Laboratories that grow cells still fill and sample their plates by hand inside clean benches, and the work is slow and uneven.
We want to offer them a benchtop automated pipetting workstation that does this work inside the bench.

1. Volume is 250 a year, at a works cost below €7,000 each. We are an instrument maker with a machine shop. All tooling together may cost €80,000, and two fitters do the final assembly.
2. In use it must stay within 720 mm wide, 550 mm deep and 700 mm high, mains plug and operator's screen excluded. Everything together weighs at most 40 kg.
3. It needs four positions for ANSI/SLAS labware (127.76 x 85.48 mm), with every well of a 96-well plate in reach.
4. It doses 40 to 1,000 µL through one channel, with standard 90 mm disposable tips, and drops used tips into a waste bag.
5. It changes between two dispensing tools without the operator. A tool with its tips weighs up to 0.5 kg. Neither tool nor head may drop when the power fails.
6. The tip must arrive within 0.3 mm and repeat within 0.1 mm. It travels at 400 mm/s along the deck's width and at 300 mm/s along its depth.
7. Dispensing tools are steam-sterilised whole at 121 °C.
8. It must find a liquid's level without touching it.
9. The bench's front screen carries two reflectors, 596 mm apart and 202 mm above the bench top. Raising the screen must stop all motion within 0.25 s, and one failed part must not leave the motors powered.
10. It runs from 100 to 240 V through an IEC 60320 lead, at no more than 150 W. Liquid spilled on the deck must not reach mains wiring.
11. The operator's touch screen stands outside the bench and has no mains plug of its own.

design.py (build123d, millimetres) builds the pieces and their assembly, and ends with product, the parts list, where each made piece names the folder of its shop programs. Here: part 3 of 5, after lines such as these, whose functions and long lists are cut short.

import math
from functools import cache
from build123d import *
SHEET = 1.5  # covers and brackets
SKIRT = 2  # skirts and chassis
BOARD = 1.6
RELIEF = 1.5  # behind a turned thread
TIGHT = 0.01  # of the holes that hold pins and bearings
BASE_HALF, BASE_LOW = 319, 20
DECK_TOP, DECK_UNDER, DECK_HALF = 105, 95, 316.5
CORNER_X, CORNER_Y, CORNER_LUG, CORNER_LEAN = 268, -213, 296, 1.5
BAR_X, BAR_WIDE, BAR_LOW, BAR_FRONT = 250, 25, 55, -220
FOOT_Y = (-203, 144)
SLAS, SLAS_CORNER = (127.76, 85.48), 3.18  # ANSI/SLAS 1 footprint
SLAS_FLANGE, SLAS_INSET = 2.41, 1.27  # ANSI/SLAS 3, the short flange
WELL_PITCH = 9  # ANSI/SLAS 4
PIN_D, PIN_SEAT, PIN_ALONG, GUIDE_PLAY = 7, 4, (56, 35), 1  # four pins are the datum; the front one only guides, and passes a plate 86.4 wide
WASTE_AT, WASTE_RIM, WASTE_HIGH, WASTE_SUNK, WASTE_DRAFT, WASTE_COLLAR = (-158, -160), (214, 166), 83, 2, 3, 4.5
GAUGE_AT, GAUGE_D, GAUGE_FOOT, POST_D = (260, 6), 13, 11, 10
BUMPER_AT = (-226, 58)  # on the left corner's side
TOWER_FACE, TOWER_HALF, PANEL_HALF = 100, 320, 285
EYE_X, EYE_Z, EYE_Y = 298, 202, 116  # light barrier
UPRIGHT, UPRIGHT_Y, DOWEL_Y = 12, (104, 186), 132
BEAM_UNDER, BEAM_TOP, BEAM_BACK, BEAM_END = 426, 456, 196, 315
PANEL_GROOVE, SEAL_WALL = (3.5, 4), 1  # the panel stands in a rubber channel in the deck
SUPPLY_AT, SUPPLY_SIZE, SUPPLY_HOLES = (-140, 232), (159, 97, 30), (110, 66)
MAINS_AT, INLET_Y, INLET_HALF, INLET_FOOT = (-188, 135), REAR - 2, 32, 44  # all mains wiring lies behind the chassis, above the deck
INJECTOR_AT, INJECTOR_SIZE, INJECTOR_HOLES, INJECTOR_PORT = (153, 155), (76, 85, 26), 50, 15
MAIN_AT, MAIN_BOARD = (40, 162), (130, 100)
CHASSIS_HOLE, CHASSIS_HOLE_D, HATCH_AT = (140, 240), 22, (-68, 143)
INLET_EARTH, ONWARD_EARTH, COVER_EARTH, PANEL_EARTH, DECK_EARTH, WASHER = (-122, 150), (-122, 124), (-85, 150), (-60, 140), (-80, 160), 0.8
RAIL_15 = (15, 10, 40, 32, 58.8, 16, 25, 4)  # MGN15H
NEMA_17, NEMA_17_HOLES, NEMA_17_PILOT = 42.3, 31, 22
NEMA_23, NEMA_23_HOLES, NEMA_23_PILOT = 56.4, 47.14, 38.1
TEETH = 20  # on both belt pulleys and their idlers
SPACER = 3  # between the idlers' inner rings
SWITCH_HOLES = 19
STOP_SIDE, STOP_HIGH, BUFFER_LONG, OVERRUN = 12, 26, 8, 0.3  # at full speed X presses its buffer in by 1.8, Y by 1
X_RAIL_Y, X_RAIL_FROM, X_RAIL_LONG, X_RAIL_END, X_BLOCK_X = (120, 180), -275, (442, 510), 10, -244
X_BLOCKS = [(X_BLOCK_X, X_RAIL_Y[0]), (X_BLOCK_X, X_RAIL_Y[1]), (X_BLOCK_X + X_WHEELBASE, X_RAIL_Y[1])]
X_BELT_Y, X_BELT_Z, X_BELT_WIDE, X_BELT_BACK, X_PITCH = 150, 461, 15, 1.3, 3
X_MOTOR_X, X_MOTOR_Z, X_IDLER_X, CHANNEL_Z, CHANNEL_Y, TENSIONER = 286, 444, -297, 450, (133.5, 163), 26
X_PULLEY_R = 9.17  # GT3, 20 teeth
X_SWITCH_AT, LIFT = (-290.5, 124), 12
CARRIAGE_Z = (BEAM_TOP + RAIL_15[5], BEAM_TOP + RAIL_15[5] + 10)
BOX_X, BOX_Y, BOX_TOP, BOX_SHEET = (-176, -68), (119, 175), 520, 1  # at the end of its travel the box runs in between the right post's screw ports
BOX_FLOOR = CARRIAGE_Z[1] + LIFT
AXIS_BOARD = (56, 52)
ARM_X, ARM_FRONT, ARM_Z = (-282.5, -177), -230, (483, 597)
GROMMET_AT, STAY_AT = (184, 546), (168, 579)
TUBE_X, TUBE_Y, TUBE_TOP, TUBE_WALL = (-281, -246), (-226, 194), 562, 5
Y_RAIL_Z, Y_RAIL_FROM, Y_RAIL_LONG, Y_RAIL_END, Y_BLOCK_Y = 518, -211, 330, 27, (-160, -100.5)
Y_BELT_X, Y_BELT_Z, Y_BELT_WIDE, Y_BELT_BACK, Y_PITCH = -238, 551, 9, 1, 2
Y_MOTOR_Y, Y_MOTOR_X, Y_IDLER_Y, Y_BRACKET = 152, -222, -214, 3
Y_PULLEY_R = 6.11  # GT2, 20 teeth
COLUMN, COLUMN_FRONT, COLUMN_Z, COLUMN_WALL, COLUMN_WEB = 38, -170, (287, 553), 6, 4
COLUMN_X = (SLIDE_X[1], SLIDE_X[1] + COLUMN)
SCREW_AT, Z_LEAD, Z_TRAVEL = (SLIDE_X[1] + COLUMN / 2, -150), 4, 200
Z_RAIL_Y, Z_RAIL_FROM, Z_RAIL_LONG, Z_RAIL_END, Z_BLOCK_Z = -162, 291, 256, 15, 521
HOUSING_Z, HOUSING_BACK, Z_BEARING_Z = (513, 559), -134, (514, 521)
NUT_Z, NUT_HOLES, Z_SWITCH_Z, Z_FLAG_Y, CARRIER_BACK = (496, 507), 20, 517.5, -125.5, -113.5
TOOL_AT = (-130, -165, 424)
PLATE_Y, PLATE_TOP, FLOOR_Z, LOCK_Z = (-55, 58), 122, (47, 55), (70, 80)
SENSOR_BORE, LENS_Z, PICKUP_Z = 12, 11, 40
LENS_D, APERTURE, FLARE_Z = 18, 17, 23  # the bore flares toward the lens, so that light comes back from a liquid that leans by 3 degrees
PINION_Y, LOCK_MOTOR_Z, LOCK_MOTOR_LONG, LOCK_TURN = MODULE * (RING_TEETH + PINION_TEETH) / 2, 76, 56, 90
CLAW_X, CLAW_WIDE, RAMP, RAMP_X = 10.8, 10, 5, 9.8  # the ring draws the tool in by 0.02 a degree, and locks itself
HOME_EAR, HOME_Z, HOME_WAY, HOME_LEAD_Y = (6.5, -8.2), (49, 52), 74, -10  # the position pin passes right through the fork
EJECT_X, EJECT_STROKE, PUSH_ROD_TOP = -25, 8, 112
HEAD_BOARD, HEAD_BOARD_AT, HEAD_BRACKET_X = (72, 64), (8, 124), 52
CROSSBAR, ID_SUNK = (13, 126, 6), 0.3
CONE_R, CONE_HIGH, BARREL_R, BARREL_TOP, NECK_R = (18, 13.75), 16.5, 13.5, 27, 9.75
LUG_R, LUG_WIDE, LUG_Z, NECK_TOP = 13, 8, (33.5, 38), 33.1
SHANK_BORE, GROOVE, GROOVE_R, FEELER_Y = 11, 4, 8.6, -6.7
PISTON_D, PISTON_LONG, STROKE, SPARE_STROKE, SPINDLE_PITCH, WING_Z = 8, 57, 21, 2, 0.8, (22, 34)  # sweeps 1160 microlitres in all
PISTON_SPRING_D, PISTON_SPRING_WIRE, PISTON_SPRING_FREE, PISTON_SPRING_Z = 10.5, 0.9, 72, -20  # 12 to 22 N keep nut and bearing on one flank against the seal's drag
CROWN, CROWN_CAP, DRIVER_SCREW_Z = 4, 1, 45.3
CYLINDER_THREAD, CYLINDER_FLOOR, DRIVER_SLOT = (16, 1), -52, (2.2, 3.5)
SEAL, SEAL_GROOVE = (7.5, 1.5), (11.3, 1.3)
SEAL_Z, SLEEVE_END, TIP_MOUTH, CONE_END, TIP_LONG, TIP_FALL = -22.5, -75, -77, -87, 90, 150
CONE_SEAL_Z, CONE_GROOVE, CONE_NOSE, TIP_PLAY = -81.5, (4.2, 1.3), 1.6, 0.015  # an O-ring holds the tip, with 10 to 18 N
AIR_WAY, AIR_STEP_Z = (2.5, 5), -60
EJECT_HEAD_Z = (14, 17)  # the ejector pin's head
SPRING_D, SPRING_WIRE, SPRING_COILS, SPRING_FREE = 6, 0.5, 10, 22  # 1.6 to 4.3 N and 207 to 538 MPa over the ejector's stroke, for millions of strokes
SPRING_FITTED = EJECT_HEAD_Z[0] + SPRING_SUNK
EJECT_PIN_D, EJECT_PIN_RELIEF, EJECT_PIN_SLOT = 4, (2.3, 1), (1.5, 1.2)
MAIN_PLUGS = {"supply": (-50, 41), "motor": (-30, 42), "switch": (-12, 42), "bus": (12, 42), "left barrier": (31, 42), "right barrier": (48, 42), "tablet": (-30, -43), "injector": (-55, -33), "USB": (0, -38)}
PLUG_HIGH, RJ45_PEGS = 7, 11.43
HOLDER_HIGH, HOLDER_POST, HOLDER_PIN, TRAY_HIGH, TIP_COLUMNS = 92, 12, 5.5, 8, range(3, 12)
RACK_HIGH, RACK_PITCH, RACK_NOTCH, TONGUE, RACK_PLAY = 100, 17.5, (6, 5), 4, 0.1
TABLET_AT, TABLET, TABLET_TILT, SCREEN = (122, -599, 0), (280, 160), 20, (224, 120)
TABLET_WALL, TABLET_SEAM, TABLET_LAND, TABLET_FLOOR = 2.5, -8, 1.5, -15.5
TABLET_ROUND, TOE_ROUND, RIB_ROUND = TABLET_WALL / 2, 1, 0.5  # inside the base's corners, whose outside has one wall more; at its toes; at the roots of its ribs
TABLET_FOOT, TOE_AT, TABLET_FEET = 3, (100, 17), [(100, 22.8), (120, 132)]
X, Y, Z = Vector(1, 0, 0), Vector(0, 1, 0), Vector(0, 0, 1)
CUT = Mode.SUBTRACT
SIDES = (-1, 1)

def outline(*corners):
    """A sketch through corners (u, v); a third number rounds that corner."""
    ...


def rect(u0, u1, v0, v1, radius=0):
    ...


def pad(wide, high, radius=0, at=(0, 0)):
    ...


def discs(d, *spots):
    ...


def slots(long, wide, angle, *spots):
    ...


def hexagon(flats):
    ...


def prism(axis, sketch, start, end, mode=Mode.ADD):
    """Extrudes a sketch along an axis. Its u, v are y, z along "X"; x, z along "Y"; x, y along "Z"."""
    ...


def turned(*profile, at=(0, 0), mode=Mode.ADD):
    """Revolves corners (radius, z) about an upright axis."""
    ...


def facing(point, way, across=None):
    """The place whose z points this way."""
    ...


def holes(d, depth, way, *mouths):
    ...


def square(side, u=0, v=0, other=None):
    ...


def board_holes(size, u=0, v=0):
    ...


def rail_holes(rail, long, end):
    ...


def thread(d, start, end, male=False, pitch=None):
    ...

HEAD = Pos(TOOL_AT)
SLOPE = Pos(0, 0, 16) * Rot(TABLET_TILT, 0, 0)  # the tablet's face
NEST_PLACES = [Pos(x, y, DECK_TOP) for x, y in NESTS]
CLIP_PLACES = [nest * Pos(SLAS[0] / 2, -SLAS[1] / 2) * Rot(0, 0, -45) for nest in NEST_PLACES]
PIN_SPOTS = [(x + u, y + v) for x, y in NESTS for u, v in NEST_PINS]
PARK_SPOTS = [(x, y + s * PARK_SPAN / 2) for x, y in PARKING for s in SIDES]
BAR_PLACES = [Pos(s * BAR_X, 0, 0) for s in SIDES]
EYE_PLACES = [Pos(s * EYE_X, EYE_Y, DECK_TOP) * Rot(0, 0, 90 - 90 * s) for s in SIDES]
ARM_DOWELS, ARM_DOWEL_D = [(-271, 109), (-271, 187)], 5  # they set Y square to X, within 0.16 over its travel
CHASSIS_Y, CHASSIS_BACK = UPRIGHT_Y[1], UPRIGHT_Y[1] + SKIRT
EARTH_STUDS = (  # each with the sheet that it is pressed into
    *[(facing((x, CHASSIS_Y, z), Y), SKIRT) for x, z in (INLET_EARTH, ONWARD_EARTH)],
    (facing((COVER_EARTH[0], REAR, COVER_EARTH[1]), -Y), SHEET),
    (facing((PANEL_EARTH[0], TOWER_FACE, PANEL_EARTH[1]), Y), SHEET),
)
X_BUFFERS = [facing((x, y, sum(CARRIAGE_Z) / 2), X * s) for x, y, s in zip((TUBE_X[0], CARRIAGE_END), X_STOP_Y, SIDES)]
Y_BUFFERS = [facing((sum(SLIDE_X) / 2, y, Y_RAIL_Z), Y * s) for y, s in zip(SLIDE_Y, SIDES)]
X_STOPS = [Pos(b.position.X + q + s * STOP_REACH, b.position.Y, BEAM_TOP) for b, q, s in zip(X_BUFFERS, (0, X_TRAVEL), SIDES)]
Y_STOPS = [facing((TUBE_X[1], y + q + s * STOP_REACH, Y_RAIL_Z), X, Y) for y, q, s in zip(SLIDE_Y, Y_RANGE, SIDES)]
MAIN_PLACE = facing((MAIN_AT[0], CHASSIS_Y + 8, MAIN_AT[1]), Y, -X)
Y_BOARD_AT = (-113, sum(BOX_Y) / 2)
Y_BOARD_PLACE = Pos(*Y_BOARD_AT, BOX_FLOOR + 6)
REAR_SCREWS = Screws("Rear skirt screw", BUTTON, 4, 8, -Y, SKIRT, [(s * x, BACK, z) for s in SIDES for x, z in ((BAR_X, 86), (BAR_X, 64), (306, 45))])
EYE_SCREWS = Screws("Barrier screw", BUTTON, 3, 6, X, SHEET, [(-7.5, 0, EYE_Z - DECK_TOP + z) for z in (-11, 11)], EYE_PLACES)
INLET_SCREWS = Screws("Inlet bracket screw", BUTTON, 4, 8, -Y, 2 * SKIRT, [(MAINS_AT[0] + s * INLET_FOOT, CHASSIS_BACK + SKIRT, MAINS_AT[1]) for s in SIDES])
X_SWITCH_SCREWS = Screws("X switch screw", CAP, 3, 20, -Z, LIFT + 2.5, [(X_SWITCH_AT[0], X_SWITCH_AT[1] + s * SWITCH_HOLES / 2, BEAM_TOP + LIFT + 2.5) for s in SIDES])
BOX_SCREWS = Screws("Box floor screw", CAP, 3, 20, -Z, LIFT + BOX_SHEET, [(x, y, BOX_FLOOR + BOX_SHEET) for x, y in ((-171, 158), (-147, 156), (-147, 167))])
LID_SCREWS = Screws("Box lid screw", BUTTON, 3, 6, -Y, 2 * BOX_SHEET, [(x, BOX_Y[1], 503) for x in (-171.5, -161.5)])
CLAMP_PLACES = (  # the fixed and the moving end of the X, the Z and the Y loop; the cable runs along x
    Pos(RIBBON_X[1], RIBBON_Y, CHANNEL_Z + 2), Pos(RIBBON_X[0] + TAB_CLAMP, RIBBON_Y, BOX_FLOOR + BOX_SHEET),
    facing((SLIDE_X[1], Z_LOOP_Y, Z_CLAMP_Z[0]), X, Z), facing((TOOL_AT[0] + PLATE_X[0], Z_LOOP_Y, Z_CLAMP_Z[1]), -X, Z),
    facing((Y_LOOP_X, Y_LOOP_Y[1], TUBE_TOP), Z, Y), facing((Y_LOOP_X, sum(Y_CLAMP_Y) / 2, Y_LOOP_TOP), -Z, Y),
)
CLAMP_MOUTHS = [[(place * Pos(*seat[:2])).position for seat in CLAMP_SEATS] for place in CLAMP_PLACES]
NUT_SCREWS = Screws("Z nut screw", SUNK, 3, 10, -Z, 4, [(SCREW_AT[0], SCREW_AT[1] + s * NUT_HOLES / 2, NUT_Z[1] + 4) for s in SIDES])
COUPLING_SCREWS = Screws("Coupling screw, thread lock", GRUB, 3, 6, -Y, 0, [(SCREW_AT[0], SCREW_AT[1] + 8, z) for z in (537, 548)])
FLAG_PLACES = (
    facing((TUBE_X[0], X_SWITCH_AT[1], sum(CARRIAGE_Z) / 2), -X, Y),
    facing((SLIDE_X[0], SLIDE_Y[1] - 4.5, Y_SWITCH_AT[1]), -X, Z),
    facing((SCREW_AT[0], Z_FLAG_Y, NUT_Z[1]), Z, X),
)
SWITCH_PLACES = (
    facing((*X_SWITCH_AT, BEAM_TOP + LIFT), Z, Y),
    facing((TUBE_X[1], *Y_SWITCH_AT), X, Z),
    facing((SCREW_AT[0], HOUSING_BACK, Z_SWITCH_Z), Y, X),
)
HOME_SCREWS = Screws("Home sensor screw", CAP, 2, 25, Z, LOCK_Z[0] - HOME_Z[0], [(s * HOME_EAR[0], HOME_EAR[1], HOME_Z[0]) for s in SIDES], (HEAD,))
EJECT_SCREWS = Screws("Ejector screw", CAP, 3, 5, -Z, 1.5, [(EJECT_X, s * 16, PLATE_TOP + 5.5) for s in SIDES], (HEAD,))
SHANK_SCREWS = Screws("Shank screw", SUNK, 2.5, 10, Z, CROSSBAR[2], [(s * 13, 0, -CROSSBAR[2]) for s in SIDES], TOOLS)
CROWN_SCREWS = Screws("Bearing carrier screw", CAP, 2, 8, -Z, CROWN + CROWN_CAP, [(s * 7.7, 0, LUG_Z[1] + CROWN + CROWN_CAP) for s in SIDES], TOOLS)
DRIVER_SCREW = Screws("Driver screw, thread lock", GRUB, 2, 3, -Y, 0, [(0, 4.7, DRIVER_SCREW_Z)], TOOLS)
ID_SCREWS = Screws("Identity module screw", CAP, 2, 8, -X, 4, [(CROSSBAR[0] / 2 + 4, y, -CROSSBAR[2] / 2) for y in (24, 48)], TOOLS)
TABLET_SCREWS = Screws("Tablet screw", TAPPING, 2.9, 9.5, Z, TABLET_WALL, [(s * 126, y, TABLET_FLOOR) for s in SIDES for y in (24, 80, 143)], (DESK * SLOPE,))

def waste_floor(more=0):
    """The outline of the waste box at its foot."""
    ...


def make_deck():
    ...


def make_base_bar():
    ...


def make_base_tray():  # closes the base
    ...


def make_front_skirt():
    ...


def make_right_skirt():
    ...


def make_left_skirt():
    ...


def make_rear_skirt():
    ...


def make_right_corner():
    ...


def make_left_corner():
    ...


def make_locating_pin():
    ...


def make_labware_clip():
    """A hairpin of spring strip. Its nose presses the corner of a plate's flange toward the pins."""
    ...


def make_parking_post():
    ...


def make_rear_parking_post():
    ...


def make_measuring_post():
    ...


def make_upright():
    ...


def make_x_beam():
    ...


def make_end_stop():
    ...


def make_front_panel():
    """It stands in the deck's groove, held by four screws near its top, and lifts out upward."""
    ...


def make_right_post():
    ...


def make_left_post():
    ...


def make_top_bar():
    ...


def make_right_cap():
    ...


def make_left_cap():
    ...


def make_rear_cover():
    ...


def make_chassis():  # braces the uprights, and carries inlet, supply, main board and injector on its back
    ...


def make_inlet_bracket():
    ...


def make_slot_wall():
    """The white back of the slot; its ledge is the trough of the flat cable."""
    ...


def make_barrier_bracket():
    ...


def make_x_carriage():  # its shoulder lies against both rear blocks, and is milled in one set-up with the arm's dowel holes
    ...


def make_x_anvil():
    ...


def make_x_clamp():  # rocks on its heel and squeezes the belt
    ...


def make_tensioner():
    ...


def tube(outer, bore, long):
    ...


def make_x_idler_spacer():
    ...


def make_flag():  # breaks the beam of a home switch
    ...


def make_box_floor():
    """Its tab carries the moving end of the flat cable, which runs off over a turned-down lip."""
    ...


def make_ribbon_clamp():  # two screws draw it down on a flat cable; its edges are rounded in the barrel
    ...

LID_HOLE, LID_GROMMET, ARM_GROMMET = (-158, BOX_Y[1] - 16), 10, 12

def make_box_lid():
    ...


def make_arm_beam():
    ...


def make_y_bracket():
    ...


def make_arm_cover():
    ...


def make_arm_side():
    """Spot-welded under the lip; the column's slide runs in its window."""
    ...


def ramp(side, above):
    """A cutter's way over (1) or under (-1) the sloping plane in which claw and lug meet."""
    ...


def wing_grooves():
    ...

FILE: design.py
@cache
def make_tool_shank():
    with BuildPart() as shank:
        turned((SHANK_BORE / 2, 0), (CONE_R[0], 0), (CONE_R[1], CONE_HIGH), (BARREL_R, CONE_HIGH), (BARREL_R, BARREL_TOP), (NECK_R, BARREL_TOP), (NECK_R, LUG_Z[1]), (SHANK_BORE / 2, LUG_Z[1]))
        prism("Z", discs(2 * LUG_R) & pad(2 * LUG_R + 2, LUG_WIDE) - discs(2 * NECK_R - 1), NECK_TOP, LUG_Z[1])
        for side in SIDES:
            prism("X", ramp(side, -1), side * RAMP_X, side * (LUG_R + 1), CUT)
        prism("Z", wing_grooves(), 0, LUG_Z[1], CUT)
        SHANK_SCREWS.thread()
        CROWN_SCREWS.thread()
    return shank.part


@cache
def make_bearing_carrier():  # seat for a 684 bearing; its spigot is the nut's upper stop
    low, pilot, seat, bore = LUG_Z[1], SHANK_BORE / 2 - 0.02, (9 - TIGHT) / 2, 3.6
    with BuildPart() as carrier:
        turned((bore, low - 1.5), (pilot - 0.3, low - 1.5), (pilot, low - 1.2), (pilot, low), (NECK_R, low), (NECK_R, low + CROWN),
               (seat + 0.3, low + CROWN), (seat, low + CROWN - 0.3), (seat, low), (bore, low))
        holes(2.3, CROWN, Z, (0, FEELER_Y, low))
        CROWN_SCREWS.clearance()
    return carrier.part


@cache
def make_bearing_cap():  # takes the piston's thrust off the bearing's outer ring
    low = LUG_Z[1] + CROWN
    with BuildPart() as cap:
        prism("Z", discs(20) - discs(7.2) - discs(2.4, (0, FEELER_Y)), low, low + CROWN_CAP)
        CROWN_SCREWS.clearance()
    return cap.part


SPINDLE_Z, SPINDLE_GROOVE = (6, 35.5), (DRIVER_SCREW_Z - 1.1, DRIVER_SCREW_Z + 1.1, 3.4)  # its thread; where the driver's screw catches


@cache
def make_spindle():
    (low, high), seat, (near, far, root) = SPINDLE_Z, LUG_Z[1], SPINDLE_GROOVE
    with BuildPart() as spindle:
        turned((0, low), (2, low), (2.5, low + 0.5), (2.5, high), (1.95, high), (1.95, high + RELIEF), (2.75, high + RELIEF), (2.75, seat),
               (2, seat), (2, near), (root / 2, near), (root / 2, far), (2, far), (2, 47.7), (1.7, 48), (0, 48))
    return spindle.part


@cache
def make_tool_driver():
    low = LUG_Z[1] + CROWN
    with BuildPart() as driver:
        turned((2, low), (2.8, low), (2.8, low + CROWN_CAP + 0.5), (4, low + CROWN_CAP + 0.5), (4, 51), (3, 52), (2, 52))
        prism("Z", pad(DRIVER_SLOT[0], 9), 52 - DRIVER_SLOT[1], 52, CUT)
        DRIVER_SCREW.thread(4.5)
    return driver.part


@cache
def make_wing_nut():
    low, high = WING_Z
    with BuildSketch() as plan:
        add(discs(SHANK_BORE - 0.08) + pad(GROOVE - 0.1, 2 * GROOVE_R - 0.3))
        fillet([v for v in plan.vertices() if 1 < abs(v.Y) < SHANK_BORE / 2], 1.7)
    with BuildPart() as nut:
        prism("Z", plan.sketch, low, high)
        holes(5, high - low, Z, (0, 0, low))
        holes(PISTON_D, 6, Z, (0, 0, low))
        holes(2.05, 5, -Z, (0, FEELER_Y, high))
    return nut.part


@cache
def make_piston():
    top, r = WING_Z[0] + 6, PISTON_D / 2 + 0.015
    with BuildPart() as piston:
        turned((0, top - PISTON_LONG), (r - 0.5, top - PISTON_LONG), (r, top - PISTON_LONG + 1.5), (r, top - 0.6), (r - 0.3, top), (0, top))
        holes(5.5, top - SPINDLE_Z[0] + 3, -Z, (0, 0, top))
    return piston.part


def make_piston_spring():
    return tube(PISTON_SPRING_D, PISTON_SPRING_D - 2 * PISTON_SPRING_WIRE, WING_Z[0] - PISTON_SPRING_Z)


def tip_cone(z):
    return 3.1 - 0.3 * (SLEEVE_END - z) / (SLEEVE_END - CONE_END)


@cache
def make_tool_cylinder():
    under, bore, well, (root, wide), (narrow, upper) = -CROSSBAR[2], PISTON_D / 2 + 0.1, SHANK_BORE / 2, CONE_GROOVE, [d / 2 for d in AIR_WAY]
    near, far, lead = CONE_SEAL_Z + wide / 2, CONE_SEAL_Z - wide / 2, CONE_END + 2.5
    groove, (below, above) = SEAL_GROOVE[0] / 2, [SEAL_Z + s * SEAL_GROOVE[1] / 2 for s in SIDES]
    with BuildPart() as cylinder:
        turned(
            (well, -0.3), (7.4, -0.3), (8, -0.9), (8, under + RELIEF), (7.3, under + RELIEF), (7.3, under), (9.5, under), (9.5, -26), (5.75, -26), (5.75, -62), (3.1, -66), (3.1, SLEEVE_END),
            (tip_cone(far), near), (root / 2, near), (root / 2, far), (tip_cone(far), far), (tip_cone(lead), lead), (CONE_NOSE, CONE_END),
            (narrow, CONE_END), (narrow, AIR_STEP_Z), (upper, AIR_STEP_Z), (upper, CYLINDER_FLOOR), (bore, CYLINDER_FLOOR),
            (bore, below), (groove, below), (groove, above), (bore, above), (bore, PISTON_SPRING_Z), (well, PISTON_SPRING_Z),
        )
    return cylinder.part


@cache
def make_ejector_sleeve():
    top = -CROSSBAR[2]
    with BuildPart() as sleeve:
        prism("Z", slots(46, 16, 90, (0, 0)) + discs(28) + rect(EJECT_X - 4.5, 0, -4.5, 4.5, 4), top, top - 5)
        turned((0, top), (12.5, top), (12.3, -32), (11.3, -33), (11, -40), (7.4, -43), (7.2, -70), (5.5, SLEEVE_END), (0, SLEEVE_END))
        turned((0, top), (9.8, top), (9.8, -30), (6.05, -38), (6.05, -66), (3.4, -71), (3.4, SLEEVE_END), (0, SLEEVE_END), mode=CUT)
        holes(4, 5, -Z, (EJECT_X, 0, top))
    return sleeve.part

@cache
def make_ejector_pin():
    """Its shoulder is screwed down on the sleeve's insert, with thread lock."""
    seat, r, (neck, relief), (wide, deep) = -CROSSBAR[2], EJECT_PIN_D / 2, EJECT_PIN_RELIEF, EJECT_PIN_SLOT
    low, (head, top) = seat - 5, EJECT_HEAD_Z
    with BuildPart() as pin:
        turned((0, low), (1.15, low), (1.5, low + 0.35), (1.5, seat - relief), (neck / 2, seat - relief), (neck / 2, seat), (r, seat),
               (r, head), (3.5, head), (3.5, top - 0.5), (3, top), (0, top))
        prism("Z", pad(8, wide), top - deep, top, CUT)
    return pin.part


def make_ejector_spring():
    return tube(SPRING_D, SPRING_D - 2 * SPRING_WIRE, SPRING_FITTED)


# ---------------------------------------------------------------- what stands on the deck, and the tablet

WASTE_WALL, WASTE_WIRE = 2, 5


def waste_body(wall=0):
    """The box's outside, or with a wall the room in it."""
    lean = math.tan(math.radians(WASTE_DRAFT))
    with BuildPart() as body:
        loft([Plane.XY.offset(z) * pad(*waste_floor(z * lean - wall)) for z in (wall, WASTE_HIGH)])
        fillet(body.edges().group_by(Axis.Z)[0], 6 - wall)
    return body.part


RING_SIZE, RING_BEND, RING_GAP = (WASTE_RIM[0] - 3, WASTE_RIM[1] - 3), 28.5, 0.6


def ring_inside(z, inset):
    less = WASTE_WIRE / 2 + inset
    return Plane.XY.offset(z) * pad(RING_SIZE[0] - 2 * less, RING_SIZE[1] - 2 * less, RING_BEND - less)


def make_waste_box():
    """The ring pinches the bag round the collar on its rim."""
    top = WASTE_HIGH + WASTE_COLLAR
    with BuildPart() as collar:
        loft([ring_inside(WASTE_HIGH, 0.4), ring_inside(top, 0.6)])
        loft([ring_inside(WASTE_HIGH, 2), ring_inside(top, 1.8)], mode=CUT)
    with BuildPart() as box:
        add(waste_body())
        prism("Z", pad(*WASTE_RIM, 30), WASTE_HIGH - WASTE_WALL, WASTE_HIGH)
        add(waste_body(WASTE_WALL), mode=CUT)
        add(collar.part)
    return box.part


def make_bag_ring():
    with BuildPart() as ring:
        path = pad(*RING_SIZE, RING_BEND).wire()
        sweep(Plane(path @ 0, z_dir=path % 0) * discs(WASTE_WIRE), path)
        prism("Z", pad(RING_GAP, 10, 0, (0, RING_SIZE[1] / 2)), -WASTE_WIRE, WASTE_WIRE, CUT)
    return ring.part


def holder_section():
    """A corner post of the tip holder, its outer corner at the origin, with a slot for each wall."""
    p, a, b, deep = HOLDER_POST, 1, 1 + SHEET + 0.1, 3
    return outline((0, 0, 3), (p, 0), (p, a), (p - deep, a), (p - deep, b), (p, b), (p, p, 4), (b, p), (b, p - deep), (a, p - deep), (a, p), (0, p))


@cache
def make_holder_post():
    with BuildPart() as post:
        prism("Z", holder_section(), 0, HOLDER_HIGH)
        holes(PIN_SEAT, 9, -Z, (HOLDER_PIN, HOLDER_PIN, HOLDER_HIGH))
    return post.part


def holder_wall(span):
    with BuildPart() as wall:
        prism("Y", rect(HOLDER_POST - 2.8 - span / 2, span / 2 - HOLDER_POST + 2.8, 3, HOLDER_HIGH), 0, SHEET)
    return wall.part


@cache
def make_holder_front():
    return holder_wall(SLAS[0])


@cache
def make_holder_end():
    return holder_wall(SLAS[1])


def rack_plate(half, foot=12):
    """A wall of the reservoir rack, standing on a foot at each end."""
    return outline((-half, 0), (foot - half, 0), (foot - half, 10, 2), (half - foot, 10, 2), (half - foot, 0), (half, 0), (half, RACK_HIGH), (-half, RACK_HIGH))


def rack_notch(x):
    """Takes the tongue of a module or reservoir."""
    half, deep, lead = RACK_NOTCH[0] / 2, RACK_NOTCH[1], 1.5
    side = [(half + lead, RACK_HIGH), (half, RACK_HIGH - lead), (half, RACK_HIGH - deep)]
    return outline(*[(x - u, v) for u, v in side], *[(x + u, v) for u, v in side[::-1]])


@cache
def make_rack_front():
    with BuildPart() as front:
        prism("Y", rack_plate(SLAS[0] / 2), 0, SHEET)
        for s in SIDES:
            prism("Y", pad(2 * SHEET, 40, 0, (s * SLAS[0] / 2, 0)), 0, SHEET, CUT)  # room for the clip
        prism("Y", slots(120, 1.6, 90, *[((k - 2.5) * RACK_PITCH, RACK_HIGH) for k in range(6)]), 0, SHEET, CUT)
        for k in range(7):
            prism("Y", rack_notch((k - 3) * RACK_PITCH), 0, SHEET, CUT)
    return front.part


@cache
def make_rack_end():
    with BuildPart() as end:
        prism("Y", rack_plate(SLAS[1] / 2 - SHEET), 0, SHEET)
    return end.part


TUBE_SPOTS, TONGUE_WIDE = [(0, y) for y in (-22, 0, 22)], RACK_NOTCH[0] - 2 * RACK_PLAY


@cache
def make_tube_module():
    long, relief = SLAS[1] - 2 * SHEET - 2 * RACK_PLAY, 3.4
    with BuildPart() as module:
        prism("Z", pad(RACK_PITCH - 0.7, SLAS[1]), 0, 3)
        prism("Z", pad(RACK_PITCH - 0.7, long), -7, 0)
        prism("Z", pad(TONGUE_WIDE, SLAS[1]), -TONGUE, 0)
        prism("Z", slots(2 * relief, relief, 90, *square(TONGUE_WIDE + relief, other=long)), -7, 0, CUT)  # the cutter's run-out beside each tongue
        prism("Z", discs(11, *TUBE_SPOTS), -7, 3, CUT)
    return module.part


# The tablet's shells are drawn square to its face; the bench slopes under them.

DISPLAY, TABLET_MID = (238, 136, 8), (0, TABLET[1] / 2)
PAD_ROWS, PAD_LONG, PAD_GAP = (30, 80, 140), 220, 1  # foam strips that press the display against the bezel
CORD_GAP, WELL_D, WELL_WALL, HEEL_LOW = 32, 7, 1.8, -68  # the rear rib is open for the cord; the rear screws lie in wells in the heel
BENCH = Plane(SLOPE.inverse())
CORD_WALL, CORD_HOLE_D = BENCH.from_local_coords((0, 147.2, 25)), 16  # passes an RJ45 plug
CORD_HOLE = CORD_WALL + BENCH.y_dir * 7


def tablet_plan(z, inset):
    return Plane.XY.offset(z) * pad(TABLET[0] - 2 * inset, TABLET[1] - 2 * inset, 18 - inset, TABLET_MID)


def bezel_body(wall=0):
    """The bezel's outside, or with a wall the room in it."""
    with BuildPart() as body:
        loft([tablet_plan(TABLET_SEAM, wall), tablet_plan(-wall, wall + 0.3)])
        fillet(body.edges().group_by(Axis.Z)[-1], 4.5 - wall)
    return body.part


def make_tablet_bezel():
    w, boss = TABLET_WALL, TABLET_SCREWS.mouths[0].Z
    with BuildPart() as bezel:
        add(bezel_body())
        add(bezel_body(w), mode=CUT)
        loft([Plane.XY.offset(z) * pad(SCREEN[0] + more, SCREEN[1] + more, 2, TABLET_MID) for z, more in ((-w, 0), (0, 2))], mode=CUT)
        prism("Z", pad(DISPLAY[0] + 3.4, DISPLAY[1] + 3.4, 2.5, TABLET_MID) - pad(DISPLAY[0] + 0.6, DISPLAY[1] + 0.6, 1, TABLET_MID), -w, -w - 2.8)
        for p in TABLET_SCREWS.mouths:
            turned((1.25, boss), (2.9, boss), (3.1, -w, 0.7), (3.9, -w), (3.9, -w / 2), (1.13, -w / 2), (1.13, -w), at=(p.X, p.Y))
    return bezel.part


@cache
def tablet_body(wall=0):
    """The base's outside, or with a wall the room in it: a bevelled tray on a heel and two toes."""
    half = TABLET[0] / 2 - 0.5 - wall
    heel = lambda z, x, near, far, r: Plane.XY.offset(z) * outline((-x, near + wall, 5 - wall), (x, near + wall, 5 - wall), (x, far - 1.1 * wall, r - wall), (-x, far - 1.1 * wall, r - wall))
    soles, floor = BENCH.offset(TABLET_FOOT + wall), TABLET_FLOOR + wall
    with BuildPart() as body:
        loft([heel(TABLET_SEAM, half, 89, TABLET[1] - 0.5, 17.5), heel(HEEL_LOW, half - 2.2, 98, 133, 9)])
        for s in SIDES:
            loft([Plane.XY.offset(z) * discs(d - 2 * wall, (s * TOE_AT[0], TOE_AT[1])) for z, d in ((TABLET_FLOOR + 4, 14), (-26, 13))])
        split(bisect_by=soles, keep=Keep.TOP)
        *toes, sole = body.faces().filter_by(soles).sort_by(SortBy.AREA)
        fillet(sole.edges(), TABLET_ROUND + TABLET_WALL - wall)
        fillet([e for toe in toes for e in toe.edges()], TOE_ROUND)
        loft([tablet_plan(TABLET_SEAM, 1.2 * wall), tablet_plan(TABLET_SEAM - TABLET_LAND + wall / 3, 1.2 * wall + 0.03), tablet_plan(floor, 8 + wall / 2)], ruled=True)
        tray = min(body.faces().filter_by(Plane.XY), key=lambda f: abs(f.center().Z - floor))
        fillet([e for root in tray.inner_wires() for e in root.edges()], TOE_ROUND)
        fillet(tray.edges().sort_by(Axis.Y)[-1], TABLET_ROUND + wall)
        for p in (p for p in TABLET_SCREWS.seats if p.Y > PAD_ROWS[-1]):
            r = WELL_D / 2 + WELL_WALL * bool(wall)
            turned((0, HEEL_LOW), (r + 0.8, HEEL_LOW), (r, floor), (0, floor), at=(p.X, p.Y), mode=CUT)
    return body.part


def tablet_shell():
    floor, top = TABLET_FLOOR + TABLET_WALL, -TABLET_WALL - DISPLAY[2] - PAD_GAP
    with BuildPart() as rear_rib:
        for s in SIDES:
            middle = (s * (PAD_LONG + CORD_GAP) / 4, PAD_ROWS[-1])
            loft([Plane.XY.offset(z) * pad((PAD_LONG - CORD_GAP) / 2 + more, 1.3 + more, 0.5, middle) for z, more in ((top, 0), (HEEL_LOW, 1))])
        add(tablet_body(TABLET_WALL / 2), mode=Mode.INTERSECT)
    with BuildPart() as base:
        add(tablet_body())
        add(tablet_body(TABLET_WALL), mode=CUT)
        add(rear_rib.part)
        for v in PAD_ROWS[:-1]:
            prism("Z", pad(PAD_LONG, 1.5, 0.5, (0, v)), floor, top)
        fillet([e for e in base.edges() if abs(e.center().Z - floor) < 0.01 and any(abs(e.center().Y - v) < 1 for v in PAD_ROWS[:-1])], RIB_ROUND)
        fillet([e for e in base.edges() if 0 < e.center().Y - PAD_ROWS[-1] < 2 and e.center().Z < floor and e.length > PAD_LONG / 4], RIB_ROUND)
        TABLET_SCREWS.clearance()
    return base.part


def make_tablet_base():
    with BuildPart() as base:
        add(tablet_shell())
        holes(CORD_HOLE_D, 12, -BENCH.y_dir, CORD_HOLE)
    return base.part


# ---------------------------------------------------------------- boards


@cache
def bare_board(size):
    with BuildPart() as board:
        prism("Z", pad(*size), 0, BOARD)
        prism("Z", discs(3.2, *board_holes(size)), 0, BOARD, CUT)
    return board.part


def make_main_board():
    u, v = MAIN_PLUGS["tablet"]
    with BuildPart() as board:
        add(bare_board(MAIN_BOARD))
        prism("Z", discs(3.2, *[(u + s * RJ45_PEGS / 2, v) for s in SIDES]), 0, BOARD, CUT)
    return board.part


def make_axis_board():
    return bare_board(AXIS_BOARD)


def make_head_board():
    return bare_board(HEAD_BOARD)


# ---------------------------------------------------------------- bought parts


@cache
def make_rail(size, long, end):
    wide, high = size[:2]
    spots = [(u, 0, high) for u in rail_holes(size, long, end)]
    with BuildPart() as rail:
        prism("X", rect(-wide / 2, wide / 2, 0, high), 0, long)
        for s in SIDES:
            prism("X", pad(2, 2, 0, (s * wide / 2, high - 2.8)), 0, long, CUT)
        holes(3.5, high, -Z, *spots)
        holes(6, 4.5, -Z, *spots)
    return rail.part


@cache
def make_block(size):
    """A ball block with its end wipers; the origin is on the rail's seat."""
    wide, high, _, across, long, top, pattern, deep = size
    with BuildPart() as block:
        prism("X", rect(-across / 2, across / 2, top / 4, top), 7 - long / 2, long / 2 - 7)
        prism("X", rect(0.5 - across / 2, across / 2 - 0.5, top / 4, top - 0.5), -long / 2, long / 2)
        prism("X", rect(-wide / 2 - 0.03, wide / 2 + 0.03, 0, high + 0.03), -long / 2, long / 2, CUT)
        for s in SIDES:
            prism("X", rect(s * (wide / 2 - 0.97), s * (wide / 2 + 1), high - 3.77, high - 1.83), -long / 2, long / 2)
        holes(3, deep, -Z, *[(*p, top) for p in square(pattern)])
    return block.part


def face_threads(d, spots, top, depth):
    return [thread(d, (*p, top), (*p, top - depth)) for p in spots]


@cache
def make_nema_17():
    with BuildPart() as case:
        prism("Z", pad(NEMA_17, NEMA_17), -34, 0)
        chamfer(case.edges().filter_by(Axis.Z), 4)
        prism("Z", discs(NEMA_17_PILOT), 0, 2)
        holes(5.06, 32, -Z, (0, 0, 2))
        holes(3, 4.8, -Z, *square(NEMA_17_HOLES))
    return case.part


def make_nema_23():
    with BuildPart() as case:
        prism("Z", pad(NEMA_23, NEMA_23, 4.5), -56, 0)
        for spot in square(NEMA_23):
            prism("Z", pad(19, 19, 4, spot), -56, -5, CUT)
        prism("Z", discs(NEMA_23_PILOT), 0, 1.6)
        holes(6.41, 52, -Z, (0, 0, 1.6))
        holes(5, 5, -Z, *square(NEMA_23_HOLES))
    return case.part


@cache
def make_shaft(d, out, inside):
    """A motor's shaft, with a flat 0.5 deep toward +x."""
    with BuildPart() as shaft:
        prism("Z", discs(d), -inside, out)
        prism("Z", rect(d / 2 - 0.5, d, -d, d), 3, out, CUT)
    return shaft.part


def make_lock_motor():
    with BuildPart() as case:
        turned((0, -LOCK_MOTOR_LONG), (10, -LOCK_MOTOR_LONG), (10, 0), (3.5, 0), (3.5, 1), (2.03, 1), (2.03, -15), (0, -15))
        holes(2.5, 5, -Z, *[(s * 7.5, 0) for s in SIDES])
    return case.part


def make_ejector_motor():
    with BuildPart() as case:
        turned((1.53, -10), (4, -10), (4, 0), (12.5, 0), (12.5, 24), (0, 24), (0, 22), (1.53, 22))
        prism("Z", slots(39, 8, 90, (0, 0)) - discs(20), 0, 1.5)
        holes(3.3, 1.5, Z, *[(0, p.Y) for p in EJECT_SCREWS.seats])
    return case.part


@cache
def make_rod(d, long):
    with BuildPart() as rod:
        lead = 0.1 * d
        turned((0, 0), (d / 2 - lead, 0), (d / 2, lead), (d / 2, long - lead), (d / 2 - lead, long), (0, long))
    return rod.part


def belt_grooves(r, pitch, wide):
    with PolarLocations(r - 0.08 * pitch, TEETH):
        Cylinder(0.29 * pitch, wide, mode=CUT)


def make_pulley(r, pitch, belt, flange, hub, bore, hub_long, screw_z):
    """A toothed pulley; z = 0 is the middle of its belt, and the hub lies below."""
    half = belt / 2 + 0.5
    with BuildPart() as pulley:
        turned((bore / 2, -half - 1 - hub_long), (hub, -half - 1 - hub_long), (hub, -half - 1), (flange, -half - 1), (flange, -half), (r, -half), (r, half), (flange, half), (flange, half + 1), (bore / 2, half + 1))
        belt_grooves(r, pitch, 2 * half)
        holes(3, hub, -X, (hub, 0, screw_z))
    return pulley.part


def make_idler(r, pitch, belt, flange, number):
    """A toothed idler with seats for two ball bearings; z = 0 is its axle's seat."""
    seat, wide = BEARINGS[number][2] - TIGHT, BEARINGS[number][3]
    low, high, mid, bore = SPACER - 1, SPACER + belt + 2, SPACER + wide, (seat + TIGHT - 1) / 2
    with BuildPart() as idler:
        turned((seat / 2, low + 0.3), (seat / 2 + 0.3, low), (flange, low), (flange, low + 1), (r, low + 1), (r, high - 1), (flange, high - 1), (flange, high),
               (seat / 2 + 0.3, high), (seat / 2, high - 0.3), (seat / 2, mid + SPACER), (bore, mid + SPACER), (bore, mid), (seat / 2, mid))
        with Locations((0, 0, (low + high) / 2)):
            belt_grooves(r, pitch, high - low - 2)
    return idler.part


def make_belt(span, r, back, wide):
    with BuildPart() as belt:
        prism("Z", slots(span + 2 * (r + back), 2 * (r + back), 0, (span / 2, 0)) - slots(span + 2 * r, 2 * r, 0, (span / 2, 0)), -wide / 2, wide / 2)
    return belt.part


BEARINGS = {684: (4, 5.6, 9, 4), 685: (5, 6.9, 11, 5), 686: (6, 8.2, 13, 5)}  # bore, inner ring, outside, width


def make_inner_ring(number):
    bore, inner, _, wide = BEARINGS[number]
    return tube(inner, bore, wide)


@cache
def make_outer_ring(number):
    _, inner, outer, wide = BEARINGS[number]
    with BuildPart() as ring:
        turned((inner / 2 + 0.03, 0.3), (outer / 2 - 0.6, 0.3), (outer / 2 - 0.6, 0), (outer / 2, 0), (outer / 2, wide), (outer / 2 - 0.6, wide), (outer / 2 - 0.6, wide - 0.3), (inner / 2 + 0.03, wide - 0.3))
    return ring.part


Z_SCREW_FROM = COLUMN_Z[0] + 0.5
Z_LOCK_Z = Z_BEARING_Z[1] + 6
COUPLING_Z = 533


def make_lead_screw():
    lower = Z_BEARING_Z[0]
    with BuildPart() as screw:
        turned((0, Z_SCREW_FROM), (3, Z_SCREW_FROM), (3, NUT_Z[0] - Z_TRAVEL), (5, NUT_Z[0] - Z_TRAVEL), (5, lower - 2), (4, lower - 2), (4, lower), (3, lower), (3, Z_LOCK_Z + 4.5), (2.5, Z_LOCK_Z + 4.5), (2.5, 542.5), (0, 542.5))
        prism("Z", rect(-3, 3, 2, 3), COUPLING_Z, 542.5, CUT)
    return screw.part


def make_coupling():
    with BuildPart() as coupling:
        prism("Z", discs(16) - discs(5), COUPLING_Z, COUPLING_Z + 20)
        holes(3, 8, -Y, *[(0, 8, p.Z) for p in COUPLING_SCREWS.seats])
    return coupling.part


def make_lead_nut():
    low, seat = NUT_Z
    with BuildPart() as nut:
        prism("Z", discs(14), low, seat)
        prism("Z", pad(18, 29, 5), seat, seat + 4)
        holes(10.06, seat + 4 - low, Z, (0, 0, low))
        for p in NUT_SCREWS.seats:
            turned((0, seat), (1.7, seat), (1.7, seat + 2.34), (3.36, seat + 4), (0, seat + 4), at=(0, p.Y - SCREW_AT[1]), mode=CUT)
    return nut.part


@cache
def make_nut(d, flats, high):
    with BuildPart() as nut:
        prism("Z", hexagon(flats) - discs(d), 0, high)
    return nut.part


@cache
def make_lock_nut():
    with BuildPart() as nut:
        prism("Z", hexagon(7) - discs(4), 0, 3.2)
        turned((2, 3.2), (3.3, 3.2), (2.8, 5), (2, 5))
    return nut.part


@cache
def make_clinch_nut(d, shank, body, high):
    with BuildPart() as nut:
        turned((d / 2, -0.9), (shank / 2, -0.9), (shank / 2, 0), (body / 2, 0), (body / 2, high), (d / 2, high))
    return nut.part


@cache
def make_insert():
    with BuildPart() as insert:
        prism("Z", discs(4) - discs(3), -4, 0)
    return insert.part


@cache
def make_foot():
    with BuildPart() as foot:
        turned((0, 0), (13, 0), (14, 1), (14, 9, 2), (7, 13), (7, 18), (4, 18), (4, BAR_LOW + 16), (0, BAR_LOW + 16))
    return foot.part


@cache
def make_buffer():
    with BuildPart() as buffer:
        turned((0, -5), (1.5, -5), (1.5, 0), (5, 0), (5, BUFFER_LONG, 1), (0, BUFFER_LONG))
    return buffer.part


@cache
def make_rubber_foot(d, high):
    with BuildPart() as foot:
        turned((0, -high), (0.42 * d, -high), (d / 2, 0), (0, 0))
    return foot.part


def make_panel_seal():
    (wide, deep), middle = PANEL_GROOVE, TOWER_FACE + SHEET / 2
    with BuildPart() as seal:
        prism("X", pad(wide, deep, 0, (middle, DECK_TOP - deep / 2)) - pad(SHEET - 0.5, deep, 0, (middle, DECK_TOP - deep / 2 + SEAL_WALL)), -PANEL_HALF, PANEL_HALF)
    return seal.part


def make_home_fork():
    """Its beam crosses the gap, through which the position pin passes."""
    with BuildPart() as fork:
        prism("Z", slots(2 * HOME_EAR[0] + 4, 4, 0, (0, HOME_EAR[1])) + rect(-4, 4, HOME_LEAD_Y - 1.5, FEELER_Y + 1.2) - pad(3, 3.6, 0, (0, FEELER_Y)), *HOME_Z)
        holes(2.2, HOME_Z[1] - HOME_Z[0], Z, *HOME_SCREWS.seats)
    return fork.part


@cache
def make_home_switch():
    with BuildPart() as switch:
        prism("Z", slots(SWITCH_HOLES + 6, 6, 0, (0, 0)), 0, 2.5)
        prism("Z", pad(12, 6), 0, 11)
        prism("Z", pad(3.2, 6), 4, 11, CUT)
        holes(3.2, 2.5, Z, *[(s * SWITCH_HOLES / 2, 0) for s in SIDES])
    return switch.part


@cache
def make_grommet(hole, wall, bore):
    with BuildPart() as grommet:
        turned((bore / 2, -1.5), (hole / 2 + 2, -1.5), (hole / 2 + 2, 0), (hole / 2, 0), (hole / 2, wall), (hole / 2 + 2, wall), (hole / 2 + 2, wall + 1.5), (bore / 2, wall + 1.5))
    return grommet.part


STAY_LONG = ARM_X[1] - SHEET - Y_MOTOR_X


def make_stay():
    with BuildPart() as stay:
        prism("Z", hexagon(5.5), 0, STAY_LONG)
        prism("Z", discs(3), -5, 0)
        holes(3, 7, -Z, (0, 0, STAY_LONG))
    return stay.part


@cache
def make_light_barrier():
    z = EYE_Z - DECK_TOP
    with BuildPart() as eye:
        prism("Z", pad(12, 25), z - 16, z + 16)
        holes(3, 6, X, *EYE_SCREWS.mouths)
    return eye.part


def make_supply():
    with BuildPart() as supply:
        prism("Z", pad(*SUPPLY_SIZE[:2], 1), -SUPPLY_SIZE[2], 0)
        holes(3, 5, -Z, *square(SUPPLY_HOLES[0], other=SUPPLY_HOLES[1]))
    return supply.part


def make_injector():
    (wide, high, deep), ears = INJECTOR_SIZE, [(s * INJECTOR_HOLES / 2, 0) for s in SIDES]
    with BuildPart() as injector:
        prism("Z", pad(wide, high, 2), -deep, 0)
        holes(3, 5, -Z, *ears)
    return injector.part


def make_inlet():
    """IEC 60320 C14, with filter, fuse drawer and rocker; it snaps into its cut-out."""
    with BuildPart() as inlet:
        prism("Z", pad(47, 27.5, 1), -40, 0)
        prism("Z", pad(50, 30.5, 2), 0, 2)
        prism("Z", pad(20, 28.5), -SKIRT - 2, -SKIRT)
        prism("Z", outline((-22, -12), (-6, -12), (-6, 12), (-22, 12)), 2, -14, CUT)
        prism("Z", pad(12, 19, 1, (15, 0)), 2, 5)
    return inlet.part


def make_contact_block():
    with BuildPart() as block:
        prism("Z", pad(10, 12, 1), 3, FLOOR_Z[0])
        prism("Z", discs(1.5, (0, -3), (0, 3)), -ID_SUNK, 3)
        holes(3, 7, -Z, (0, 0, FLOOR_Z[0]))
    return block.part


@cache
def make_identity_module():
    with BuildPart() as module:
        prism("X", rect(21.5, 51.5, -CROSSBAR[2], -ID_SUNK, 1), CROSSBAR[0] / 2, CROSSBAR[0] / 2 + 4)
        ID_SCREWS.clearance()
    return module.part


def make_lens():
    r = LENS_D / 2 - 0.03
    with BuildPart() as lens:
        turned((0, LENS_Z - 5), (r, LENS_Z - 1.5), (r, LENS_Z), (0, LENS_Z))
    return lens.part


@cache
def make_seal(bore, cord):
    with BuildPart() as ring:
        Torus((bore + cord) / 2, cord / 2)
    return ring.part


@cache
def make_tip():
    """z = 0 is its mouth."""
    collar = CONE_END - TIP_MOUTH
    with BuildPart() as tip:
        turned((tip_cone(TIP_MOUTH) + TIP_PLAY, 0), (4, 0), (3.8, collar), (3.2, collar), (2.7, 16 - TIP_LONG), (0.7, -TIP_LONG), (0.35, -TIP_LONG), (2.3, 16 - TIP_LONG), (tip_cone(CONE_END) + TIP_PLAY, collar))
    return tip.part


def wells(columns, rows, pitch):
    return [((c - (columns - 1) / 2) * pitch, (r - (rows - 1) / 2) * pitch) for c in range(columns) for r in range(rows)]


def make_microplate(columns, rows, pitch, well, high):
    with BuildPart() as plate:
        prism("Z", pad(*SLAS, SLAS_CORNER), 0, SLAS_FLANGE)
        prism("Z", pad(*[side - 2 * SLAS_INSET for side in SLAS], 2), SLAS_FLANGE, high)
        prism("Z", discs(well, *wells(columns, rows, pitch)), 3, high, CUT)
    return plate.part


def make_tip_tray():
    notch = 2 * (HOLDER_PIN + PIN_D / 2 + RACK_PLAY)
    with BuildPart() as tray:
        prism("Z", pad(SLAS[0] - 1, SLAS[1] - 1, 2), 0, TRAY_HIGH)
        for spot in square(SLAS[0], other=SLAS[1]):
            prism("Z", pad(notch, notch, 3, spot), 0, TRAY_HIGH, CUT)
        for s in SIDES:
            prism("Y", outline((-2, TRAY_HIGH), (0, TRAY_HIGH - 3), (2, TRAY_HIGH)), s * SLAS[1] / 2, s * (SLAS[1] / 2 - 3), CUT)
        prism("Z", discs(6.5, *wells(12, 8, WELL_PITCH)), 0, TRAY_HIGH, CUT)
    return tray.part


@cache
def make_reservoir(places):
    wide, long = places * RACK_PITCH - 0.5, SLAS[1] - 2 * SHEET - 0.6
    with BuildPart() as trough:
        prism("Z", pad(wide, SLAS[1] + 4, 2), 0, 2)
        prism("Z", pad(wide - 2.4, long, 3), -70, 7)
        for k in range(places):
            prism("Z", pad(TONGUE_WIDE, SLAS[1] + 4, 0, ((k - (places - 1) / 2) * RACK_PITCH, 0)), -TONGUE, 0)
        prism("Z", pad(wide - 4.4, long - 2, 2), -69, 7, CUT)
    return trough.part


@cache
def make_test_tube():
    with BuildPart() as vessel:
        turned((0, -37), (1.8, -37), (5.35, -19), (5.35, 0), (6.4, 0), (6.4, 1.5), (4.5, 1.5), (4.5, -19), (1.2, -36), (0, -36))
        prism("Y", discs(12.5, (0, 13.5)) + pad(4, 8, 0, (0, 4.5)), 5, 6.2)
    return vessel.part


@cache
def make_display_pad():
    with BuildPart() as strip:
        prism("Z", pad(PAD_LONG, 6), -1.5 * PAD_GAP, 0)
    return strip.part


def make_display():
    with BuildPart() as display:
        prism("Z", pad(*DISPLAY[:2], 1, TABLET_MID), -TABLET_WALL - DISPLAY[2], -TABLET_WALL)
    return display.part


# ---------------------------------------------------------------- assembly


def each(name, last=1, first=1):
    return [f"{name}-{k}" for k in range(first, last + 1)]


def put(copies, way, travel=40, **more):
    return {"put": copies if isinstance(copies, list) else [copies], "from": list(way), "travel": travel, **more}


def first(copies):
    return {"put": copies if isinstance(copies, list) else [copies]}


def group(name, way, travel, *steps, **more):
    return [{"group": name, "steps": list(steps)}, put("@" + name, way, travel, **more)]


def within(steps):
    """Every copy that these steps put."""
    return [c for step in steps for c in (within(step["steps"]) if "group" in step else step["put"]) if c[0] != "@"]


def made(folder, material, finish, **more):
    return {"folder": folder, "material": material, "finish": finish, **more}


def bought(name, material, finish, grams, **more):
    return {"bought": name, "material": material, "finish": finish, "grams": grams, **more}


def cable(d, finish, *points, on=None):
    """Points are (body, place, heading); those without a body lie on the one named."""
    return {"d": d, "finish": finish, "through": [[p[0] if len(p) == 3 else on, list(p[-2]), list(Vector(p[-1]).normalized())] for p in points]}


def plug(board, spot, sense, along=0):
    """Where a cable leaves (1) or enters (-1) a socket, and its heading there."""
    return (board * Pos(spot[0] + along, spot[1], BOARD + PLUG_HIGH)).position, Plane(board).z_dir * sense


def at_head(x, y, z):
    return Vector(TOOL_AT) + (x, y, z)


if __name__ == "__main__":
    x_motor = facing((X_MOTOR_X, X_BELT_Y, X_MOTOR_Z), Z, X)
    x_idler = Pos(X_IDLER_X, X_BELT_Y, CHANNEL_Z)
    y_motor = facing((Y_MOTOR_X, Y_MOTOR_Y, Y_BELT_Z), -X, Z)
    y_idler = facing((TUBE_X[1], Y_IDLER_Y, Y_BELT_Z), X, Z)
    y_rail = lambda y: facing((TUBE_X[1], y, Y_RAIL_Z), X, Y)
    z_rail = lambda z: facing((COLUMN_X[1], Z_RAIL_Y, z), X, Z)
    z_motor = facing((*SCREW_AT, HOUSING_Z[1]), -Z, Y)
    piston_motor = HEAD * facing((0, 0, LOCK_Z[1]), -Z, X)
    lock_motor = HEAD * facing((0, PINION_Y, LOCK_MOTOR_Z), -Z, X)
    ejector = HEAD * Pos(EJECT_X, 0, PLATE_TOP + 4)
    waste = Pos(*WASTE_AT, DECK_TOP - WASTE_SUNK)
    holder, rack = NEST_PLACES[2:]  # parked tools keep the level sensor from part of the left rear place, so the tips stand there
    rack_slot = lambda k: rack * Pos((k - 3) * RACK_PITCH, 0, RACK_HIGH)
    holder_corners = [holder * Rot(0, 0, 90 * k) * Pos(-SLAS[k % 2] / 2, -SLAS[1 - k % 2] / 2) for k in range(4)]
    tray = holder * Pos(0, 0, HOLDER_HIGH)
    tip_spots = [p for k, p in enumerate(wells(12, 8, WELL_PITCH)) if k // 8 in TIP_COLUMNS]
    x_pulley = make_pulley(X_PULLEY_R, X_PITCH, X_BELT_WIDE, 12, 8, 6.35, 6, -12)
    y_pulley = make_pulley(Y_PULLEY_R, Y_PITCH, Y_BELT_WIDE, 8, 6.5, 5, 7, -9.5)
    corner_side = Vector(1, 0, CORNER_LEAN / (DECK_UNDER - BASE_LOW))
    here = Location()

    assembly = Compound(children=[
        here * make_deck(),  # Deck-1
        *[place * make_base_bar() for place in BAR_PLACES],  # Base bar
        *[Pos(s * BAR_X, y) * make_foot() for s in SIDES for y in FOOT_Y],  # Levelling foot
        *[Pos(s * BAR_X, y, BAR_LOW - 4) * make_nut(8, 13, 4) for s in SIDES for y in FOOT_Y],  # Foot nut
        here * make_base_tray(),  # Base tray-1
        here * make_front_skirt(),  # Front skirt-1
        here * make_left_skirt(),  # Left skirt-1
        here * make_right_skirt(),  # Right skirt-1
        *[facing(p - Y * SKIRT, -Y) * make_clinch_nut(4, 5.4, 7.9, 2) for p in REAR_SCREWS.mouths[2::3]],  # Skirt nut
        here * make_rear_skirt(),  # Rear skirt-1
        here * make_left_corner(),  # Left corner-1
        here * make_right_corner(),  # Right corner-1
        facing((corner_side.Z * (DECK_UNDER - BUMPER_AT[1]) - BASE_HALF - 0.5, *BUMPER_AT), corner_side) * make_rubber_foot(6, 2),  # Corner bumper-1
        here * make_inlet_bracket(),  # Inlet bracket-1
        *[facing(p, -Y) * make_clinch_nut(4, 5.4, 7.9, 2) for p in INLET_SCREWS.mouths],  # Chassis nut
        facing((MAINS_AT[0], INLET_Y, MAINS_AT[1]), Y, X) * make_inlet(),  # Mains inlet-1
        *[place * make_rod(4, 16) for place, _ in EARTH_STUDS[:3]],  # Earth stud
        EARTH_STUDS[3][0] * make_rod(4, 16),  # Panel earth stud-1
        *[place * Pos(0, 0, t) * tube(8, 4.3, WASHER) for place, t in EARTH_STUDS],  # Earth washer
        Pos(*DECK_EARTH, DECK_TOP) * tube(8, 4.3, WASHER),  # Earth washer
        *[place * Pos(0, 0, t + WASHER) * make_lock_nut() for place, t in EARTH_STUDS],  # Earth nut
        here * make_panel_seal(),  # Panel seal-1
        *[Pos(*spot, DECK_TOP) * make_locating_pin() for spot in PIN_SPOTS],  # Locating pin
        *[place * make_labware_clip() for place in CLIP_PLACES],  # Labware clip
        *[Pos(*spot, DECK_TOP) * make_parking_post() for spot in PARK_SPOTS[::2]],  # Parking post
        *[Pos(*spot, DECK_TOP) * make_rear_parking_post() for spot in PARK_SPOTS[1::2]],  # Rear parking post
        Pos(*GAUGE_AT, DECK_TOP) * make_measuring_post(),  # Measuring post-1
        *[place * make_upright() for place in BAR_PLACES],  # Upright
        *[Pos(s * BAR_X, DOWEL_Y, z - 7) * make_rod(5, 16) for z in (DECK_TOP, BEAM_UNDER) for s in SIDES],  # Upright dowel
        here * make_x_beam(),  # X beam-1
        here * make_front_panel(),  # Front panel-1
        here * make_left_post(),  # Left post-1
        here * make_right_post(),  # Right post-1
        here * make_top_bar(),  # Top bar-1
        here * make_left_cap(),  # Left corner cap-1
        here * make_right_cap(),  # Right corner cap-1
        here * make_rear_cover(),  # Rear cover-1
        here * make_slot_wall(),  # Slot wall-1
        here * make_chassis(),  # Chassis-1
        facing((CHASSIS_HOLE[0], CHASSIS_Y, CHASSIS_HOLE[1]), Y) * make_grommet(CHASSIS_HOLE_D, SKIRT, 18),  # Chassis grommet-1
        facing((SUPPLY_AT[0], CHASSIS_BACK, SUPPLY_AT[1]), -Y, X) * make_supply(),  # Power supply-1

        facing((INJECTOR_AT[0], CHASSIS_BACK, INJECTOR_AT[1]), -Y, X) * make_injector(),  # PoE injector-1
        *[facing((x, CHASSIS_Y, z), Y) * tube(4.2, 3, 8) for x, z in board_holes(MAIN_BOARD, *MAIN_AT)],  # Main standoff
        MAIN_PLACE * make_main_board(),  # Main board-1
        *[place * make_barrier_bracket() for place in EYE_PLACES],  # Barrier bracket
        *[place * make_light_barrier() for place in EYE_PLACES],  # Light barrier
        Pos(X_RAIL_FROM, X_RAIL_Y[0], BEAM_TOP) * make_rail(RAIL_15, X_RAIL_LONG[0], X_RAIL_END),  # X rail-1
        Pos(*X_BLOCKS[0], BEAM_TOP) * make_block(RAIL_15),  # X block-1
        Pos(X_RAIL_FROM, X_RAIL_Y[1], BEAM_TOP) * make_rail(RAIL_15, X_RAIL_LONG[1], X_RAIL_END),  # Rear X rail-1
        *[Pos(*spot, BEAM_TOP) * make_block(RAIL_15) for spot in X_BLOCKS[1:]],  # Rear X block
        x_motor * make_nema_23(),  # X motor-1
        x_motor * make_shaft(6.35, 24, 50),  # X motor shaft-1
        Pos(X_MOTOR_X, X_BELT_Y, X_BELT_Z) * x_pulley,  # X pulley-1
        Pos(X_IDLER_X, X_BELT_Y, X_BELT_Z) * make_belt(X_MOTOR_X - X_IDLER_X, X_PULLEY_R, X_BELT_BACK, X_BELT_WIDE),  # X belt-1
        here * make_tensioner(),  # Tensioner-1
        x_idler * make_idler(X_PULLEY_R, X_PITCH, X_BELT_WIDE, 11.5, 685),  # X idler-1
        *[x_idler * Pos(0, 0, k * (SPACER + 5)) * make_x_idler_spacer() for k in range(3)],  # X idler spacer
        *[x_idler * Pos(0, 0, SPACER + k * (SPACER + 5)) * make_inner_ring(685) for k in range(2)],  # X idler bearing inner
        *[x_idler * Pos(0, 0, SPACER + k * (SPACER + 5)) * make_outer_ring(685) for k in range(2)],  # X idler bearing outer
        *[place * make_buffer() for place in X_BUFFERS + Y_BUFFERS],  # Buffer
        *[place * make_end_stop() for place in X_STOPS + Y_STOPS],  # End stop
        *[place * make_home_switch() for place in SWITCH_PLACES],  # Home switch
        *[place * make_flag() for place in FLAG_PLACES],  # Home flag
        *[Pos(p) * tube(6, 3.2, LIFT) for p in X_SWITCH_SCREWS.mouths + BOX_SCREWS.mouths],  # Long spacer
        *[place * make_ribbon_clamp() for place in CLAMP_PLACES],  # Flat cable clamp
        *[facing(p + way * t, way) * make_clinch_nut(3, 4.2, 6.3, 1.5) for k, way, t in ((0, -Z, SHEET), (1, -Z, BOX_SHEET), (5, Z, BOX_SHEET)) for p in CLAMP_MOUTHS[k]],  # Cable clamp nut
        here * make_x_carriage(),  # X carriage-1
        here * make_x_anvil(),  # X belt anvil-1
        here * make_x_clamp(),  # X belt clamp-1
        here * make_box_floor(),  # Box floor-1
        here * make_box_lid(),  # Box lid-1
        Pos(*LID_HOLE, BOX_TOP - BOX_SHEET) * make_grommet(LID_GROMMET, BOX_SHEET, 7),  # Lid grommet-1
        *[facing(p, -Y) * make_clinch_nut(3, 4.2, 6.3, 1.5) for p in LID_SCREWS.mouths],  # Box nut
        *[Pos(*spot, BOX_FLOOR) * tube(4.2, 3, 6) for spot in board_holes(AXIS_BOARD, *Y_BOARD_AT)],  # Standoff
        Y_BOARD_PLACE * make_axis_board(),  # Axis board-1
        *[Pos(*spot, CARRIAGE_Z[1] - 7.5) * make_rod(ARM_DOWEL_D, 12) for spot in ARM_DOWELS],  # Arm dowel
        here * make_arm_beam(),  # Arm beam-1
        here * make_arm_cover(),  # Arm cover-1
        here * make_arm_side(),  # Arm side-1
        facing((ARM_X[1] - SHEET, *GROMMET_AT), X) * make_grommet(ARM_GROMMET, SHEET, 8),  # Arm grommet-1
        facing((Y_MOTOR_X, *STAY_AT), X) * make_stay(),  # Arm stay-1
        y_rail(Y_RAIL_FROM) * make_rail(RAIL_15, Y_RAIL_LONG, Y_RAIL_END),  # Y rail-1
        *[y_rail(y) * make_block(RAIL_15) for y in Y_BLOCK_Y],  # Y block
        here * make_y_bracket(),  # Y motor bracket-1
        y_motor * make_nema_17(),  # Y motor-1
        y_motor * make_shaft(5, 22, 30),  # Y motor shaft-1
        y_motor * Pos(0, 0, Y_MOTOR_X - Y_BELT_X) * y_pulley,  # Y pulley-1
        facing((Y_BELT_X, Y_IDLER_Y, Y_BELT_Z), X, Y) * make_belt(Y_MOTOR_Y - Y_IDLER_Y, Y_PULLEY_R, Y_BELT_BACK, Y_BELT_WIDE),  # Y belt-1
